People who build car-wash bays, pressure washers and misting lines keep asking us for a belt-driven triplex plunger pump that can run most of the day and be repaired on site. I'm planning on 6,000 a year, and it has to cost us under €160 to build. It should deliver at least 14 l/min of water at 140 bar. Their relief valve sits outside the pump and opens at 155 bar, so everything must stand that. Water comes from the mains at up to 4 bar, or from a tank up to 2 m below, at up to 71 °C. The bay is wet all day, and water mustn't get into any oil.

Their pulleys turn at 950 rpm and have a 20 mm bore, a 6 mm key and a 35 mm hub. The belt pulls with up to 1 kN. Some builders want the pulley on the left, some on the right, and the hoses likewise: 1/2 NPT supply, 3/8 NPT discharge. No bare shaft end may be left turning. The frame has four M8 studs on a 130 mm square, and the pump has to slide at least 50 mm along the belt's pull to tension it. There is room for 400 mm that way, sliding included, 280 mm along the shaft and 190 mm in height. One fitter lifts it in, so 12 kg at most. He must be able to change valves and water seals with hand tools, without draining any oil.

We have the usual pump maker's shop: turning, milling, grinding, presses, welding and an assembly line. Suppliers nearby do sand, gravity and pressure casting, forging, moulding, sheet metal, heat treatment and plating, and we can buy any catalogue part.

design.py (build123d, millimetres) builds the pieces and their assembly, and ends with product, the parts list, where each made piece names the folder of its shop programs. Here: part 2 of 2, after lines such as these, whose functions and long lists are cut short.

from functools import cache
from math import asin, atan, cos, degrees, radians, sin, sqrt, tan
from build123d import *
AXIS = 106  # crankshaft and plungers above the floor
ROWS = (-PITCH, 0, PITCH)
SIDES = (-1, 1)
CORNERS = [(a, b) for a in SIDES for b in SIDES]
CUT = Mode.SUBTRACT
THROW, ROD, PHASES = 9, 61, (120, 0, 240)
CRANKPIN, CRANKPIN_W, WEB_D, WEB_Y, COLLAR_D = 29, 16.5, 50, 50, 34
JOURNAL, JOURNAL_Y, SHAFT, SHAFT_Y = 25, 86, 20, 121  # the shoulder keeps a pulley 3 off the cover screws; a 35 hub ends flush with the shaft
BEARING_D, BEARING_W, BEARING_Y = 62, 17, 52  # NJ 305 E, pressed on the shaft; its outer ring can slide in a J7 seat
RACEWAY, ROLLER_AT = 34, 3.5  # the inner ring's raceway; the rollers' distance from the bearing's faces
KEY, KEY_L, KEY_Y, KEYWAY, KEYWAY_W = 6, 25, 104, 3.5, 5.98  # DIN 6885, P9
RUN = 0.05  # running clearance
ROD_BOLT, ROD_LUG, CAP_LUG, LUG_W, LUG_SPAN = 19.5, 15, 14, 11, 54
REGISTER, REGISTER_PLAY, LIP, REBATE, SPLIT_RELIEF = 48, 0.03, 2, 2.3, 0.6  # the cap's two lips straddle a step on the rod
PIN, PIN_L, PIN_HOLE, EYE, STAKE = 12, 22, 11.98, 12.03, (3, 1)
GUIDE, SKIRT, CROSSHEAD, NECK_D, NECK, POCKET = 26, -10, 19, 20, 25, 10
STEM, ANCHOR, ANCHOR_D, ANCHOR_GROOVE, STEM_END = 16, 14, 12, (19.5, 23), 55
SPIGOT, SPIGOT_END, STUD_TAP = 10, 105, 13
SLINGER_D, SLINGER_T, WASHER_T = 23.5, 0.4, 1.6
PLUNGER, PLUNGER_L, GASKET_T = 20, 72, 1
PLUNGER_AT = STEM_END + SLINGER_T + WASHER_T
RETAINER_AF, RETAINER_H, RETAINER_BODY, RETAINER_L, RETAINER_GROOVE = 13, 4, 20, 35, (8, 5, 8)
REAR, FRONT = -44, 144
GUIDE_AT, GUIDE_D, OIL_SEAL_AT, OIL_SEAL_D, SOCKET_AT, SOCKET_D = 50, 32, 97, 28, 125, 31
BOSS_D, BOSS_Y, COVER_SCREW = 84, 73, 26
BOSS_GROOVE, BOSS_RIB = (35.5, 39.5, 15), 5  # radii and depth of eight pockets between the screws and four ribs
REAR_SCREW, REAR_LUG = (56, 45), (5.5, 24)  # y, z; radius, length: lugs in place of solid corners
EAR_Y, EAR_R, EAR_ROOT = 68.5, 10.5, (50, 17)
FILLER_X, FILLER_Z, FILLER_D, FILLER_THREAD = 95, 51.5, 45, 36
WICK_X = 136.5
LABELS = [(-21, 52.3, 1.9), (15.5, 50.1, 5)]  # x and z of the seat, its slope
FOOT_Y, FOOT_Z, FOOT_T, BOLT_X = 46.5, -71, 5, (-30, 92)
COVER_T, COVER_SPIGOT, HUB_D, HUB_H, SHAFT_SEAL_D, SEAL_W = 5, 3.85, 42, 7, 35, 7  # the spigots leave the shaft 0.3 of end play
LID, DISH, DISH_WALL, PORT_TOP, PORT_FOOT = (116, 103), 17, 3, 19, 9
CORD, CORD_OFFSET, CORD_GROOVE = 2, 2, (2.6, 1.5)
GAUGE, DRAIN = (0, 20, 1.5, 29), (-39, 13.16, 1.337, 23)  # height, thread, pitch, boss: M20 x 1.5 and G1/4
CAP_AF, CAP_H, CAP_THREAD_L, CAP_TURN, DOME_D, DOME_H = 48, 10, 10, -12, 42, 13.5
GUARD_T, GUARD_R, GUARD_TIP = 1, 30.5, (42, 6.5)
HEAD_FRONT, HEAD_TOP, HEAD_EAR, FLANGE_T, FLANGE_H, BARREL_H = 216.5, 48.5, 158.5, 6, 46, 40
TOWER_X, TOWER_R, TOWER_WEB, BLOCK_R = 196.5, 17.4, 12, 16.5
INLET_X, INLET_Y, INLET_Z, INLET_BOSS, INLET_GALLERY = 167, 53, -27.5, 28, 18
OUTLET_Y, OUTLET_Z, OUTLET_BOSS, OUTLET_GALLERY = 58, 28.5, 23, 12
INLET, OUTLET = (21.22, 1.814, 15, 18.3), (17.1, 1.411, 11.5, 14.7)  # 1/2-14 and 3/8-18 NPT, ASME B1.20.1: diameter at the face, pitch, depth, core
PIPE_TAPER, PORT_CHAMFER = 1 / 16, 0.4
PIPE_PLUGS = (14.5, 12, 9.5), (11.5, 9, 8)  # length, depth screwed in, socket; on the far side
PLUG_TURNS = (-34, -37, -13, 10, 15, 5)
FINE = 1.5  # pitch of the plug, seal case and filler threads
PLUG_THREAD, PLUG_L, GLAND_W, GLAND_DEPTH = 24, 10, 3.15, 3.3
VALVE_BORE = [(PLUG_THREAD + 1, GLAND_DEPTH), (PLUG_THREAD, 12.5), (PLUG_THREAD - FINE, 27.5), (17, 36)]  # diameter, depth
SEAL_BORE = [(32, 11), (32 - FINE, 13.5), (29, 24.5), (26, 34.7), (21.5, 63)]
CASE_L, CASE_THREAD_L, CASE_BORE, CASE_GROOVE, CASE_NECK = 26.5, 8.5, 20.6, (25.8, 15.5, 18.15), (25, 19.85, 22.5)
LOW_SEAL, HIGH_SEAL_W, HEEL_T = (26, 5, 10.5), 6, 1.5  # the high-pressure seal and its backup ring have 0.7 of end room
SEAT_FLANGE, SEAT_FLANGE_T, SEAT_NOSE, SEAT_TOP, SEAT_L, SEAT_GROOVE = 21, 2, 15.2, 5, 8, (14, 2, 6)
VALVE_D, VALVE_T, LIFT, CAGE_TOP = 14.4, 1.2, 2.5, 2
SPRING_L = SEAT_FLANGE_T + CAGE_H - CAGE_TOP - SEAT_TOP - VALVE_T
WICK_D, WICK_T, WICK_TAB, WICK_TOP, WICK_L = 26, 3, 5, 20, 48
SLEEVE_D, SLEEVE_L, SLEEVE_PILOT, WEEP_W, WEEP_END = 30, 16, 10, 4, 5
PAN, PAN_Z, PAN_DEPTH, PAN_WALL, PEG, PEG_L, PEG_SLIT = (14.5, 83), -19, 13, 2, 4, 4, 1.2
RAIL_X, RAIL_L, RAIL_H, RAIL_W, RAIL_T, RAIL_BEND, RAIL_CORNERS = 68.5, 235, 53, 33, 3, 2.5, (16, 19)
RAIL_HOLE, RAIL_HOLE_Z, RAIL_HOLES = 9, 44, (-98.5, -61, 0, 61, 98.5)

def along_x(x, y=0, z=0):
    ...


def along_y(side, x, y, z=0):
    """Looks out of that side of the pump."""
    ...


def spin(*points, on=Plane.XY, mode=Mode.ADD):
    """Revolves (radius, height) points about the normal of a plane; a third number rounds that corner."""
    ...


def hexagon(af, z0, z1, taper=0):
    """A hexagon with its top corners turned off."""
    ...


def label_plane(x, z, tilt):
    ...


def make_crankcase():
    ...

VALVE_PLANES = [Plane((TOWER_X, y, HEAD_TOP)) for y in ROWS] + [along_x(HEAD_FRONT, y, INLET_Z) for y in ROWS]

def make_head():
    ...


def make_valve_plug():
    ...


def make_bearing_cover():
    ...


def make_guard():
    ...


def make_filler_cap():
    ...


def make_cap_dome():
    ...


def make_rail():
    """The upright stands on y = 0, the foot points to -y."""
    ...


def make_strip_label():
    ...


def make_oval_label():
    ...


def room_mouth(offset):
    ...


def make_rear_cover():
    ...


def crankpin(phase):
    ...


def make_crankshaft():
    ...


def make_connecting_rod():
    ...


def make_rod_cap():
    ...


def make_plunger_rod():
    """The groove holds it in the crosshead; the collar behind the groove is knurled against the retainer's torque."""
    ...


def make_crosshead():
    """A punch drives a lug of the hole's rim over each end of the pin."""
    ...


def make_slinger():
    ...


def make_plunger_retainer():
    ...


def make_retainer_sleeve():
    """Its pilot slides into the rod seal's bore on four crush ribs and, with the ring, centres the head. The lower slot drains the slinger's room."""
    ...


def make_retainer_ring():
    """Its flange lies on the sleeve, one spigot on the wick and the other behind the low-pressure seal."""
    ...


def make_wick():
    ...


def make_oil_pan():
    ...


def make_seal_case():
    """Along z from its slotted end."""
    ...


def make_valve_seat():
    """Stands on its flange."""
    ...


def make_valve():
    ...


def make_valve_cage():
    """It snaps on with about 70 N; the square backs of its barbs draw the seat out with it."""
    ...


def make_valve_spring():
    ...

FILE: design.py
# Bought parts

@cache
def ring(bore_d, d, height):
    with BuildPart() as part:
        spin((bore_d / 2, 0), (d / 2, 0), (d / 2, height), (bore_d / 2, height))
    return part.part


@cache
def o_ring(bore_d, cord):
    with BuildPart() as part:
        Torus((bore_d + cord) / 2, cord / 2)
    return part.part


@cache
def make_rear_seal():
    with BuildPart() as part:
        path = room_mouth(CORD_OFFSET).outer_wire()
        with BuildSketch(Plane(path @ 0, z_dir=path % 0)):
            Circle(CORD / 2)
        sweep(path=path)
    return part.part


@cache
def lip_seal(shaft, d, width, grip=0.25):
    """Its back is at z = 0; the lips open toward +z."""
    r, o = shaft / 2, d / 2
    lip = (o - r) / 3
    with BuildPart() as part:
        spin((r + 0.1, 0), (o, 0), (o + grip / 2, width), (o - lip, width), (o - lip, width / 2), (r + lip, width / 2), (r + lip, width), (r - grip, width), (r - grip, width - 1))
    return part.part


@cache
def make_inner_ring():
    """Its one flange, on the shaft's collar, meets the rollers and so holds the shaft endways."""
    raceway, flange = (RACEWAY - RUN) / 2, ROLLER_AT - RUN / 2
    with BuildPart() as part:
        spin((JOURNAL / 2, 0, 1), (19, 0), (19, flange), (raceway, flange), (raceway, BEARING_W), (JOURNAL / 2, BEARING_W, 1))
    return part.part


@cache
def make_outer_ring():
    """With its row of rollers, drawn as one ring between its two flanges."""
    r, w, raceway = BEARING_D / 2, BEARING_W, RACEWAY / 2
    with BuildPart() as part:
        spin((25.3, 0), (r, 0, 1), (r, w, 1), (25.3, w), (25.3, w - ROLLER_AT), (raceway, w - ROLLER_AT), (raceway, ROLLER_AT), (25.3, ROLLER_AT))
    return part.part


@cache
def make_key():
    with BuildPart() as part:
        with BuildSketch():
            SlotOverall(KEY_L, KEY, rotation=90)
        extrude(amount=KEY)
    return part.part


@cache
def make_crosshead_pin():
    r, h = PIN / 2, PIN_L / 2
    with BuildPart() as part:
        spin((0, -h), (r, -h, 0.4), (r, h, 0.4), (0, h))
    return part.part


def shank(d, length):
    spin((0, 0), (d / 2, 0), (d / 2, 0.6 - length), (d / 2 - 0.6, -length), (0, -length))


def socket(af, top, depth):
    with BuildSketch(Plane.XY.offset(top)) as key:
        RegularPolygon(af / 2, 6, major_radius=False)
    extrude(key.sketch, -depth, mode=CUT)


@cache
def socket_screw(d, length, head, af):
    with BuildPart() as part:
        spin((0, 0), (head / 2, 0), (head / 2, 0.9 * d), (head / 2 - 0.09 * d, d), (0, d))
        shank(d, length)
        socket(af, d, 0.55 * d)
    return part.part


@cache
def hex_screw(d, length, af, height, collar=None):
    """collar: diameter and thickness of a flange or captive washer under the head."""
    under = collar[1] if collar else 0
    with BuildPart() as part:
        add(hexagon(af, under, under + height))
        shank(d, length)
        if collar:
            add(ring(d / 2, *collar))
            Cylinder(d / 2, under, align=(Align.CENTER, Align.CENTER, Align.MIN))
    return part.part


@cache
def cover_screw(length):
    with BuildPart() as part:
        add(hex_screw(6, length - 1, 10, 4, (11, 1)))
        with BuildPart(mode=CUT):
            spin((0, 1.8), (0.8, 1.8), (3.4, 5), (0, 5))
            with BuildSketch():
                Rectangle(8, 1.3)
                Rectangle(1.3, 8)
            extrude(amount=5, mode=Mode.INTERSECT)
    return part.part


@cache
def make_nut():
    with BuildPart() as part:
        add(hexagon(13, 0, 6.8))
        Hole(4)
    return part.part


@cache
def pipe_plug(d, length, depth, af):
    with BuildPart() as part:
        top, tip = (d + (length - depth) * PIPE_TAPER) / 2, (d - (depth - 0.6) * PIPE_TAPER) / 2
        spin((0, length - depth), (top, length - depth), (tip, 0.6 - depth), (tip - 0.6, -depth), (0, -depth))
        socket(af, length - depth, length - 4)
    return part.part


def thread(d, pitch, start, end, male=True):
    return {"male": male, "d": d, "pitch": pitch, "from": list(start), "to": list(end)}


def under(plane, top, bottom):
    return tuple(plane.offset(-top).origin), tuple(plane.offset(-bottom).origin)


def made(folder, material, finish, **more):
    return {"folder": folder, "material": material, "finish": finish, **more}


def bought(name, material, finish, screw=None):
    """screw: diameter, pitch and length of its thread."""
    return {"bought": name, "material": material, "finish": finish, **({"threads": [thread(*screw[:2], (0, 0, 0), (0, 0, -screw[2]))]} if screw else {})}


def rubber(name):
    return bought(name, "rubber NBR", "black rubber")


def copies(name, *numbers):
    return [f"{name}-{n}" for n in numbers]


def put(names, way=None, travel=60):
    return {"put": names if isinstance(names, list) else [names], **({"from": list(way), "travel": travel} if way else {})}


def worked_in(names):
    """Rings that are stretched or opened over a shoulder into their groove."""
    return {**put(names), "in_place": "opened"}


paint, chrome, brass, zinc, stainless = "#7b7d80 paint", "chrome", "brass", "zinc steel", "stainless steel"
PIECES = {
    "Crankcase": made("crankcase", "aluminium A380", paint, threads=[thread(FILLER_THREAD, FINE, *under(Plane((FILLER_X, 0, FILLER_Z)), GLAND_DEPTH, 12.5), False)]),
    "Bearing cover": made("bearing_cover", "aluminium A380", paint),
    "Rear cover": made("rear_cover", "aluminium A380", paint),
    "Crankshaft": made("crankshaft", "alloy steel 42CrMo4", "steel"),
    "Connecting rod": made("connecting_rod", "aluminium A380", "aluminium"),
    "Rod cap": made("rod_cap", "aluminium A380", "aluminium"),
    "Crosshead": made("crosshead", "zinc", "zinc", set=True),
    "Plunger rod": made("plunger_rod", "steel C45", chrome, threads=[thread(6, 1, *under(Plane.XY.offset(SPIGOT_END), 0, STUD_TAP + 1), False)]),
    "Slinger": made("slinger", "stainless steel 304", stainless),
    "Plunger retainer": made("plunger_retainer", "stainless steel 304", stainless, threads=[thread(6, 1, *under(Plane.XY, RETAINER_BODY, RETAINER_L))]),
    "Seal retainer sleeve": made("retainer_sleeve", "acetal (POM)", "white plastic"),
    "Seal retainer ring": made("retainer_ring", "acetal (POM)", "white plastic"),
    "Wick": made("wick", "felt", "white felt"),
    "Oil pan": made("oil_pan", "PP", "white plastic"),
    "Filler cap": made("filler_cap", "ABS", "#38383a plastic", threads=[thread(FILLER_THREAD, FINE, *under(Plane.XY, GLAND_W, CAP_THREAD_L))]),
    "Cap dome": made("cap_dome", "ABS", "#38383a plastic"),
    "Strip label": made("strip_label", "PET", "#d8d8d8 plastic"),
    "Oval label": made("oval_label", "PET", "#d8d8d8 plastic"),
    "Head": made("head", "brass CW617N", chrome, threads=[thread(PLUG_THREAD, FINE, *under(p, GLAND_DEPTH, VALVE_BORE[1][1]), False) for p in VALVE_PLANES]
                 + [thread(SEAL_BORE[0][0], FINE, *under(along_x(FRONT, y).reverse(), 0, SEAL_BORE[0][1]), False) for y in ROWS]),
    "Seal case": made("seal_case", "brass C360", brass, threads=[thread(SEAL_BORE[0][0], FINE, (0, 0, 0), (0, 0, CASE_THREAD_L))]),
    "Valve seat": made("valve_seat", "stainless steel 304", stainless),
    "Valve": made("valve", "stainless steel 304", stainless),
    "Valve spring": made("valve_spring", "stainless steel 304", stainless),
    "Valve cage": made("valve_cage", "acetal (POM)", "white plastic"),
    "Valve plug": made("valve_plug", "brass CW617N", chrome, threads=[thread(PLUG_THREAD, FINE, *under(Plane.XY, GLAND_W, PLUG_L))]),
    "Shaft guard": made("shaft_guard", "steel DC01", chrome),
    "Rail": made("rail", "mild steel S235", zinc),
    "Key": bought("parallel key DIN 6885 A 6x6x25", "steel C45", "steel"),
    "Bearing inner ring": bought("cylindrical roller bearing NJ 305 E", "bearing steel 100Cr6", "steel"),
    "Bearing outer ring": bought("cylindrical roller bearing NJ 305 E", "bearing steel 100Cr6", "steel"),
    "Crosshead pin": bought("hardened and ground cylindrical roller DIN 5402 12x22", "bearing steel 100Cr6", "steel"),
    "Plunger": bought("ceramic plunger tube 20x10x72, ground", "alumina ceramic", "white ceramic"),
    "Plunger washer": bought("washer ISO 7092 10, A2", "stainless steel 304", stainless),
    "Plunger gasket": bought("copper sealing washer DIN 7603 10x14x1", "copper", "copper"),
    "Retainer backup ring": bought("split backup ring 8x10x1", "PTFE", "white plastic"),
    "Seat backup ring": bought("split backup ring 14x17x1.2", "acetal (POM)", "white plastic"),
    "Shaft seal": rubber("oil seal 25x35x7"),
    "Rod seal": rubber("oil seal 16x28x7"),
    "Seal backup ring": bought("backup ring 20x26x1.5", "acetal (POM)", "white plastic"),
    "High-pressure seal": rubber("high-pressure U seal 20x26x6"),
    "Low-pressure seal": rubber("spring-loaded lip seal 20x26x5.5"),
    "Cover O-ring": rubber("ORING 58.5x2"),
    "Rear cover O-ring": rubber("O-ring 120x2, laid in its groove"),
    "Retainer O-ring": rubber("ORING 8x1.25"),
    "Drain O-ring": rubber("ORING 13.5x2"),
    "Filler O-ring": rubber("ORING 33x2.5"),
    "Seal case O-ring": rubber("ORING 25.5x2"),
    "Seat O-ring": rubber("ORING 14x1.8"),
    "Plug O-ring": rubber("ORING 21x2.5"),
    "Gauge gasket": rubber("flat gasket 20x27x1.5"),
    "Sight gauge": bought("oil sight gauge M20x1.5", "PA6", "clear", (GAUGE[1], GAUGE[2], 10)),
    "Drain plug": bought("drain plug G1/4", "mild steel S235", chrome, (DRAIN[1], DRAIN[2], 10)),
    "Inlet plug": bought("socket pipe plug 1/2 NPT, coated with thread sealant", "brass C360", chrome, (*INLET[:2], PIPE_PLUGS[0][1])),
    "Outlet plug": bought("socket pipe plug 3/8 NPT, coated with thread sealant", "brass C360", chrome, (*OUTLET[:2], PIPE_PLUGS[1][1])),
    "Cover screw": bought("cross-recessed hexagon screw with captive lock washer M6x16", "bolt steel 23MnB4", zinc, (6, 1, 15)),
    "Rear screw": bought("cross-recessed hexagon screw with captive lock washer M6x20", "bolt steel 23MnB4", zinc, (6, 1, 19)),
    "Rod screw": {"bought": "ISO4762 M6x30"},
    "Rod lock washer": bought("spring lock washer DIN 7980 6", "spring steel", "steel"),
    "Head screw": {"bought": "ISO4762 M10x35", "finish": chrome},
    "Head lock washer": bought("wedge-locking washer pair for M10, 10.7x16.6x2.5", "alloy steel 42CrMo4", zinc),
    "Rail bolt": {"bought": "ISO4017 M8x110", "finish": zinc},
    "Rail lock washer": bought("spring lock washer DIN 127 8", "spring steel", zinc),
    "Rail nut": {"bought": "ISO4032 M8", "finish": zinc},
}

if __name__ == "__main__":
    up = Pos(0, 0, AXIS)
    throws = [crankpin(phase) for phase in PHASES]
    leans = [degrees(asin(z / ROD)) for _, z in throws]
    pins = [x + sqrt(ROD ** 2 - z ** 2) for x, z in throws]
    rods = [up * Pos(x, y, z) * Rot(0, lean, 0) * Rot(90, 0, 0) for (x, z), y, lean in zip(throws, ROWS, leans)]
    rod_bolts = [rod * along_x(-CAP_LUG, s * ROD_BOLT).reverse().location for rod in rods for s in SIDES]
    plungers = [up * Pos(x, y, 0) * Rot(0, 90, 0) for x, y in zip(pins, ROWS)]
    noses = [p * Pos(0, 0, PLUNGER_AT + PLUNGER_L + GASKET_T) for p in plungers]
    rows = [up * along_x(0, y).location for y in ROWS]
    cases = [row * Pos(0, 0, FRONT) for row in rows]
    plugs = [up * plane.location for plane in VALVE_PLANES]
    seats = [plug * Pos(0, 0, -VALVE_BORE[2][1]) for plug in plugs]
    covers = [up * along_y(s, 0, BOSS_Y).location for s in SIDES]
    lid = up * Plane((REAR, 0, 0), x_dir=(0, -1, 0), z_dir=(-1, 0, 0)).location
    cap = up * Pos(FILLER_X, 0, FILLER_Z)
    ears = [up * along_x(HEAD_EAR, s * EAR_Y).location for s in SIDES]
    nuts = [along_y(-1, x, FOOT_Y + RAIL_T, RAIL_HOLE_Z).location for x in BOLT_X]
    flip = Rot(180, 0, 0)
    assembly = Compound(children=[
        up * make_crankcase(),  # Crankcase-1
        up * make_crankshaft(),  # Crankshaft-1
        up * Pos(0, KEY_Y, SHAFT / 2 - KEYWAY) * make_key(),  # Key-1
        *[c * Pos(0, 0, BEARING_Y - BOSS_Y) * make_inner_ring() for c in covers],  # Bearing inner ring
        *[c * Pos(0, 0, BEARING_Y - BOSS_Y) * make_outer_ring() for c in covers],  # Bearing outer ring
        *[c * make_bearing_cover() for c in covers],  # Bearing cover
        *[c * Pos(0, 0, -1.3) * o_ring(58.5, 2) for c in covers],  # Cover O-ring

        *[c * Pos(0, 0, HUB_H - 2) * flip * lip_seal(JOURNAL, SHAFT_SEAL_D, SEAL_W) for c in covers],  # Shaft seal
        covers[0] * Pos(0, 0, COVER_T) * Rot(0, 0, 45) * make_guard(),  # Shaft guard-1
        *[c * Pos(a * COVER_SCREW, b * COVER_SCREW, COVER_T + GUARD_T * (s < 0 and a == b)) * cover_screw(16) for c, s in zip(covers, SIDES) for a, b in CORNERS],  # Cover screw
        *[rod * make_connecting_rod() for rod in rods],  # Connecting rod
        *[rod * Rot(0, 0, 180) * make_rod_cap() for rod in rods],  # Rod cap
        *[bolt * ring(6.1, 9.9, 1.6) for bolt in rod_bolts],  # Rod lock washer

        *[bolt * Pos(0, 0, 1.6) * socket_screw(6, 30, 10, 5) for bolt in rod_bolts],  # Rod screw
        *[p * make_crosshead() for p in plungers],  # Crosshead
        *[p * Rot(90, 0, 0) * make_crosshead_pin() for p in plungers],  # Crosshead pin
        *[p * make_plunger_rod() for p in plungers],  # Plunger rod
        *[row * Pos(0, 0, OIL_SEAL_AT + SEAL_W) * flip * lip_seal(STEM, OIL_SEAL_D, SEAL_W) for row in rows],  # Rod seal
        *[p * Pos(0, 0, STEM_END) * make_slinger() for p in plungers],  # Slinger
        *[p * Pos(0, 0, STEM_END + SLINGER_T) * ring(10.5, 18, WASHER_T) for p in plungers],  # Plunger washer
        *[p * Pos(0, 0, PLUNGER_AT) * ring(SPIGOT, PLUNGER, PLUNGER_L) for p in plungers],  # Plunger
        *[n * flip * ring(10.2, 14, GASKET_T) for n in noses],  # Plunger gasket
        *[n * Pos(0, 0, -RETAINER_GROOVE[1] - 1) * o_ring(8, 1.25) for n in noses],  # Retainer O-ring
        *[n * Pos(0, 0, -RETAINER_GROOVE[2]) * ring(RETAINER_GROOVE[0], SPIGOT, 1) for n in noses],  # Retainer backup ring
        *[n * make_plunger_retainer() for n in noses],  # Plunger retainer
        *[row * Pos(0, 0, SOCKET_AT) * make_retainer_sleeve() for row in rows],  # Seal retainer sleeve
        *[row * Pos(0, 0, WICK_X - WICK_T / 2) * make_wick() for row in rows],  # Wick
        *[row * Pos(0, 0, SOCKET_AT + SLEEVE_L) * make_retainer_ring() for row in rows],  # Seal retainer ring
        up * Pos(WICK_X, 0, PAN_Z) * make_oil_pan(),  # Oil pan-1
        lid * make_rear_cover(),  # Rear cover-1
        lid * Pos(0, 0, CORD_GROOVE[1] / 2) * make_rear_seal(),  # Rear cover O-ring-1
        *[lid * Pos(a * REAR_SCREW[0], b * REAR_SCREW[1], COVER_T) * cover_screw(20) for a, b in CORNERS],  # Rear screw
        lid * Pos(0, GAUGE[0], PORT_TOP) * ring(20, 27, 1.5),  # Gauge gasket-1
        lid * Pos(0, GAUGE[0], PORT_TOP + 1.25) * hex_screw(GAUGE[1], 10, 24, 6, (28, 1.5)),  # Sight gauge-1
        lid * Pos(0, DRAIN[0], PORT_TOP - CORD_GROOVE[1] / 2) * o_ring(13.5, 2),  # Drain O-ring-1
        lid * Pos(0, DRAIN[0], PORT_TOP) * hex_screw(DRAIN[1], 10, 17, 6, (22, 2)),  # Drain plug-1
        cap * Rot(0, 0, CAP_TURN) * make_filler_cap(),  # Filler cap-1
        cap * make_cap_dome(),  # Cap dome-1
        cap * Pos(0, 0, -GLAND_W / 2) * o_ring(FILLER_THREAD - 2 * FINE, 2.5),  # Filler O-ring-1
        up * label_plane(*LABELS[0]).location * make_strip_label(),  # Strip label-1
        up * label_plane(*LABELS[1]).location * make_oval_label(),  # Oval label-1
        up * make_head(),  # Head-1
        *[c * Pos(0, 0, CASE_L + HEEL_T) * lip_seal(PLUNGER, SEAL_BORE[3][0], HIGH_SEAL_W, 0.4) for c in cases],  # High-pressure seal
        *[c * Pos(0, 0, CASE_L) * ring(PLUNGER + RUN, SEAL_BORE[3][0], HEEL_T) for c in cases],  # Seal backup ring
        *[c * make_seal_case() for c in cases],  # Seal case
        *[c * Pos(0, 0, sum(CASE_GROOVE[1:]) / 2) * o_ring(25.5, 2) for c in cases],  # Seal case O-ring
        *[c * Pos(0, 0, LOW_SEAL[1]) * lip_seal(PLUNGER, LOW_SEAL[0], LOW_SEAL[2] - LOW_SEAL[1]) for c in cases],  # Low-pressure seal
        *[seat * make_valve_seat() for seat in seats],  # Valve seat
        *[seat * Pos(0, 0, -SEAT_GROOVE[1] - 1.4) * o_ring(14, 1.8) for seat in seats],  # Seat O-ring
        *[seat * Pos(0, 0, -SEAT_GROOVE[2]) * ring(SEAT_GROOVE[0], VALVE_BORE[3][0], 1.2) for seat in seats],  # Seat backup ring
        *[seat * Pos(0, 0, SEAT_TOP) * make_valve() for seat in seats],  # Valve
        *[seat * Pos(0, 0, SEAT_TOP + VALVE_T) * make_valve_spring() for seat in seats],  # Valve spring
        *[seat * Pos(0, 0, SEAT_FLANGE_T) * make_valve_cage() for seat in seats],  # Valve cage
        *[plug * Pos(0, 0, -GLAND_W / 2) * o_ring(PLUG_THREAD - 2 * FINE, 2.5) for plug in plugs],  # Plug O-ring
        *[plug * Rot(0, 0, turn) * make_valve_plug() for plug, turn in zip(plugs, PLUG_TURNS)],  # Valve plug
        up * along_y(1, INLET_X, INLET_Y, INLET_Z).location * pipe_plug(INLET[0], *PIPE_PLUGS[0]),  # Inlet plug-1
        up * along_y(1, TOWER_X, OUTLET_Y, OUTLET_Z).location * pipe_plug(OUTLET[0], *PIPE_PLUGS[1]),  # Outlet plug-1
        *[ear * ring(10.7, 16.6, 2.5) for ear in ears],  # Head lock washer
        *[ear * Pos(0, 0, 2.5) * socket_screw(10, 35, 16, 8) for ear in ears],  # Head screw
        *[Pos(RAIL_X, s * FOOT_Y) * Rot(0, 0, 90 + 90 * s) * make_rail() for s in SIDES],  # Rail
        *[along_y(1, x, FOOT_Y + RAIL_T, RAIL_HOLE_Z).location * hex_screw(8, 110, 13, 5.3) for x in BOLT_X],  # Rail bolt
        *[nut * ring(8.1, 14.8, 2) for nut in nuts],  # Rail lock washer
        *[nut * Pos(0, 0, 2) * make_nut() for nut in nuts],  # Rail nut
    ])

    three, six = (1, 2, 3), range(1, 7)
    X, Y, Z, BACK, NEAR = (1, 0, 0), (0, 1, 0), (0, 0, 1), (-1, 0, 0), (0, -1, 0)
    outward = [Z] * 3 + [X] * 3
    on_plunger = ("Crosshead", "Crosshead pin", "Plunger rod", "Slinger", "Plunger washer", "Plunger", "Plunger gasket", "Retainer O-ring", "Retainer backup ring", "Plunger retainer")

    def at(place, z=0):
        return list((place * Pos(0, 0, z)).position)

    def valves_at(angle):
        """A plunger that goes forward opens its discharge valve, one that goes back its inlet valve."""
        forward = [sin(radians(phase - angle)) > 0 for phase in PHASES]
        return {f"valve {n}": LIFT * is_open for n, is_open in zip(six, forward + [not f for f in forward])}

    product = {
        "name": "Triplex plunger pump",
        "yearly": 6000,
        "pieces": PIECES,
        "bodies": {
            "frame": ["Crankcase-1"],
            "crank": ["Crankshaft-1", "Key-1", *copies("Bearing inner ring", 1, 2)],
            **{f"rod {n}": [f"Connecting rod-{n}", f"Rod cap-{n}", *copies("Rod screw", 2 * n - 1, 2 * n), *copies("Rod lock washer", 2 * n - 1, 2 * n)] for n in three},
            **{f"plunger {n}": [f"{name}-{n}" for name in on_plunger] for n in three},
            **{f"valve {n}": [f"Valve-{n}"] for n in six},
        },
        "joins": [["Key-1", "Crankshaft-1", "press"], ["Oil pan-1", "Crankcase-1", "press"],
                  ["Cap dome-1", "Filler cap-1", "weld"],  # ultrasonic, drawn without its energy director
                  ["Strip label-1", "Crankcase-1", "glue"], ["Oval label-1", "Crankcase-1", "glue"],
                  *[[f"{a}-{n}", b.format(n), "press"] for n in (1, 2) for a, b in (("Bearing inner ring", "Crankshaft-1"), ("Shaft seal", "Bearing cover-{}"))],
                  *[[f"Valve cage-{n}", f"Valve seat-{n}", "snap"] for n in six],
                  *[[f"{a}-{n}", b.format(n), how] for n in three for a, b, how in (
                      ("Crosshead", "Plunger rod-{}", "overmould"), ("Crosshead pin", "Crosshead-{}", "press"), ("Crosshead", "Crosshead pin-{}", "stake"),
                      ("Rod seal", "Crankcase-1", "press"), ("Seal retainer sleeve", "Crankcase-1", "press"),
                      ("Plunger retainer", "Plunger rod-{}", "glue"), ("Seal case", "Head-1", "glue"))]],  # the last two are screwed in with thread lock
        "joints": [{"name": "crank", "type": "hinge", "on": "frame", "moves": "crank", "at": at(up), "axis": Y},  # the top of the shaft turns toward the head
                   *[{"name": f"big end {n}", "type": "hinge", "on": "crank", "moves": f"rod {n}", "at": at(rod), "axis": NEAR} for n, rod in zip(three, rods)],
                   *[{"name": f"plunger {n}", "type": "slide", "on": "frame", "moves": f"plunger {n}", "at": at(p), "axis": X, "range": [ROD - THROW - x, ROD + THROW - x]} for n, p, x in zip(three, plungers, pins)],
                   *[{"name": f"valve {n}", "type": "slide", "on": "frame", "moves": f"valve {n}", "at": at(seat, SEAT_TOP), "axis": way, "range": [0, LIFT], "holds_by": "load"} for n, seat, way in zip(six, seats, outward)]],
        "loops": [{"between": [f"rod {n}", f"plunger {n}"], "at": at(p), "axis": Y} for n, p in zip(three, plungers)],
        "stops": [{"joint": f"valve {n}", "at": lift, "between": [f"Valve-{n}", f"{stop}-{n}"]} for n in six for lift, stop in ((0, "Valve seat"), (LIFT, "Valve cage"))],
        "springs": [{"copy": f"Valve spring-{n}", "from": [f"valve {n}", at(seat, SEAT_TOP + VALVE_T)], "to": ["frame", at(seat, SEAT_TOP + VALVE_T + SPRING_L)]} for n, seat in zip(six, seats)],
        "order": [
            put("Crankcase-1"),
            *[step for n in three for step in (
                {"group": f"drive {n}", "steps": [put(f"Plunger rod-{n}"), put(f"Crosshead-{n}", BACK), put(f"Connecting rod-{n}", BACK), put(f"Crosshead pin-{n}", Y)]},  # the crosshead is cast onto its rod, not pushed on
                put(f"@drive {n}", BACK, 240))],
            {**put("Crankshaft-1"), "path": [[-5.5, 0, 0], [0, 220, 0]],
             "aside": {f"{name}-{n}": [21 - x, 0, 0] for n, (x, _) in zip(three, throws) for name in ("Connecting rod", *on_plunger[:3])}},
            *[put([f"Bearing inner ring-{n}", f"Bearing outer ring-{n}"], way, 90) for n, way in ((1, NEAR), (2, Y))],
            *[put(names, (-cos(radians(lean)), 0, sin(radians(lean))), 70) for n, lean in zip(three, leans)
              for names in (f"Rod cap-{n}", copies("Rod lock washer", 2 * n - 1, 2 * n), copies("Rod screw", 2 * n - 1, 2 * n))],
            *[step for n, way, inside in ((1, NEAR, Y), (2, Y, NEAR)) for step in (
                {"group": f"cover {n}", "steps": [put(f"Bearing cover-{n}"), put(f"Shaft seal-{n}", inside), worked_in(f"Cover O-ring-{n}")]}, put(f"@cover {n}", way, 70))],
            put("Shaft guard-1", NEAR), put(copies("Cover screw", 1, 2, 3, 4), NEAR), put(copies("Cover screw", 5, 6, 7, 8), Y), put("Key-1", Z),
            {"group": "rear", "steps": [put("Rear cover-1"), put("Rear cover O-ring-1", X), put(["Gauge gasket-1", "Drain O-ring-1"], BACK), put(["Sight gauge-1", "Drain plug-1"], BACK)]},
            put("@rear", BACK), put(copies("Rear screw", 1, 2, 3, 4), BACK),
            *[put(copies(name, *three), X, 110) for name in ("Rod seal", "Slinger", "Plunger washer", "Plunger")],
            *[step for n in three for step in (
                {"group": f"retainer {n}", "steps": [put(f"Plunger retainer-{n}"), put(f"Plunger gasket-{n}", BACK), worked_in(f"Retainer backup ring-{n}"), worked_in(f"Retainer O-ring-{n}")]},
                put(f"@retainer {n}", X))],
            put(copies("Seal retainer sleeve", *three), X, 110), put([*copies("Wick", *three), "Oil pan-1"], X, 110), put(copies("Seal retainer ring", *three), X, 110),
            {"group": "head", "steps": [
                put("Head-1"), put(copies("High-pressure seal", *three), BACK), put(copies("Seal backup ring", *three), BACK),
                *[step for n in three for step in (
                    {"group": f"seal {n}", "steps": [put(f"Seal case-{n}"), put(f"Low-pressure seal-{n}", BACK), worked_in(f"Seal case O-ring-{n}")]}, put(f"@seal {n}", BACK))],
                *[step for n, way in zip(six, outward) for step in (
                    {"group": f"valve set {n}", "steps": [put(f"Valve seat-{n}"), worked_in(f"Seat backup ring-{n}"), worked_in(f"Seat O-ring-{n}"),
                                                          *[put(f"{name}-{n}", way) for name in ("Valve", "Valve spring", "Valve cage")]]}, put(f"@valve set {n}", way),
                    {"group": f"plug {n}", "steps": [put(f"Valve plug-{n}"), worked_in(f"Plug O-ring-{n}")]}, put(f"@plug {n}", way))],
                put(["Inlet plug-1", "Outlet plug-1"], Y)]},
            put("@head", X, 80), put(copies("Head lock washer", 1, 2), X, 80), put(copies("Head screw", 1, 2), X, 110),
            {"group": "cap", "steps": [put("Filler cap-1"), put("Cap dome-1", Z), worked_in("Filler O-ring-1")]}, put("@cap", Z),
            put("Rail-2", Y), put(copies("Rail bolt", 1, 2), Y, 130), put("Rail-1", NEAR), put(copies("Rail lock washer", 1, 2), NEAR), put(copies("Rail nut", 1, 2), NEAR),
            put(["Strip label-1", "Oval label-1"], Z)],
        "show": [{"move": {"crank": angle, **valves_at(angle - 30)}, "seconds": 0.35, "steady": True} for angle in range(60, 1081, 60)],
        "tolerances": {
            "Crankcase": {"features": [*[{"at": [BEARING_D / 2, s * (BEARING_Y + BEARING_W / 2), 0], "size": [-0.012, 0.018]} for s in SIDES],  # J7
                                       *[{"at": [0, s * BOSS_Y, BOSS_GROOVE[0] - 2], "place": 0.04} for s in SIDES],
                                       *[{"at": [(GUIDE_AT + OIL_SEAL_AT) / 2, y, GUIDE / 2], "size": "H7"} for y in ROWS]]},
            "Crankshaft": {"features": [{"at": [0, s * BEARING_Y, COLLAR_D / 2 - 1.5], "place": 0.04} for s in SIDES]},
            "Bearing cover": {"features": [{"at": [BEARING_D / 2 - 2, 0, -COVER_SPIGOT], "place": 0.03}]},
            **{half: {"features": [{"at": [CRANKPIN / 2 * cos(radians(45)), CRANKPIN / 2 * sin(radians(45)), 0], "size": "H7"},
                                   {"at": [0, ROD_BOLT, LUG_W / 2 - 1], "place": 0.02},
                                   *[{"at": [x, s * REGISTER / 2, 0], "place": 0.012} for s in SIDES]]} for half, x in (("Connecting rod", LIP / 2), ("Rod cap", -LIP / 2))},
            "together": [["Connecting rod", "Rod cap"]]},
        "stands": False,
        "mounted": ["Rail-1", "Rail-2"],
        "spec": {"size": [298, 250, None], "grams": 9000, "rpm": 950, "use": "wet", "celsius": [5, 71],
                 "mates": [["Head-1", "1/2 NPT"], ["Head-1", "3/8 NPT"], ["Rear cover-1", "G1/4"]],
                 "loads": [{"joint": "crank", "newton_metres": 45}, {"in": "Head-1", "bar": 155}, {"on": "Plunger-2", "newtons": 4870, "way": BACK, "at": at(noses[1])}],
                 "flows": [{"of": "water", "bar": 155, "in": [INLET_X, 3 - INLET_Y, AXIS + INLET_Z], "out": [TOWER_X, 3 - OUTLET_Y, AXIS + OUTLET_Z],
                            "open": {f"valve {n}": LIFT for n in six}, "shut": {f"valve {n}": 0 for n in six}}]},
    }
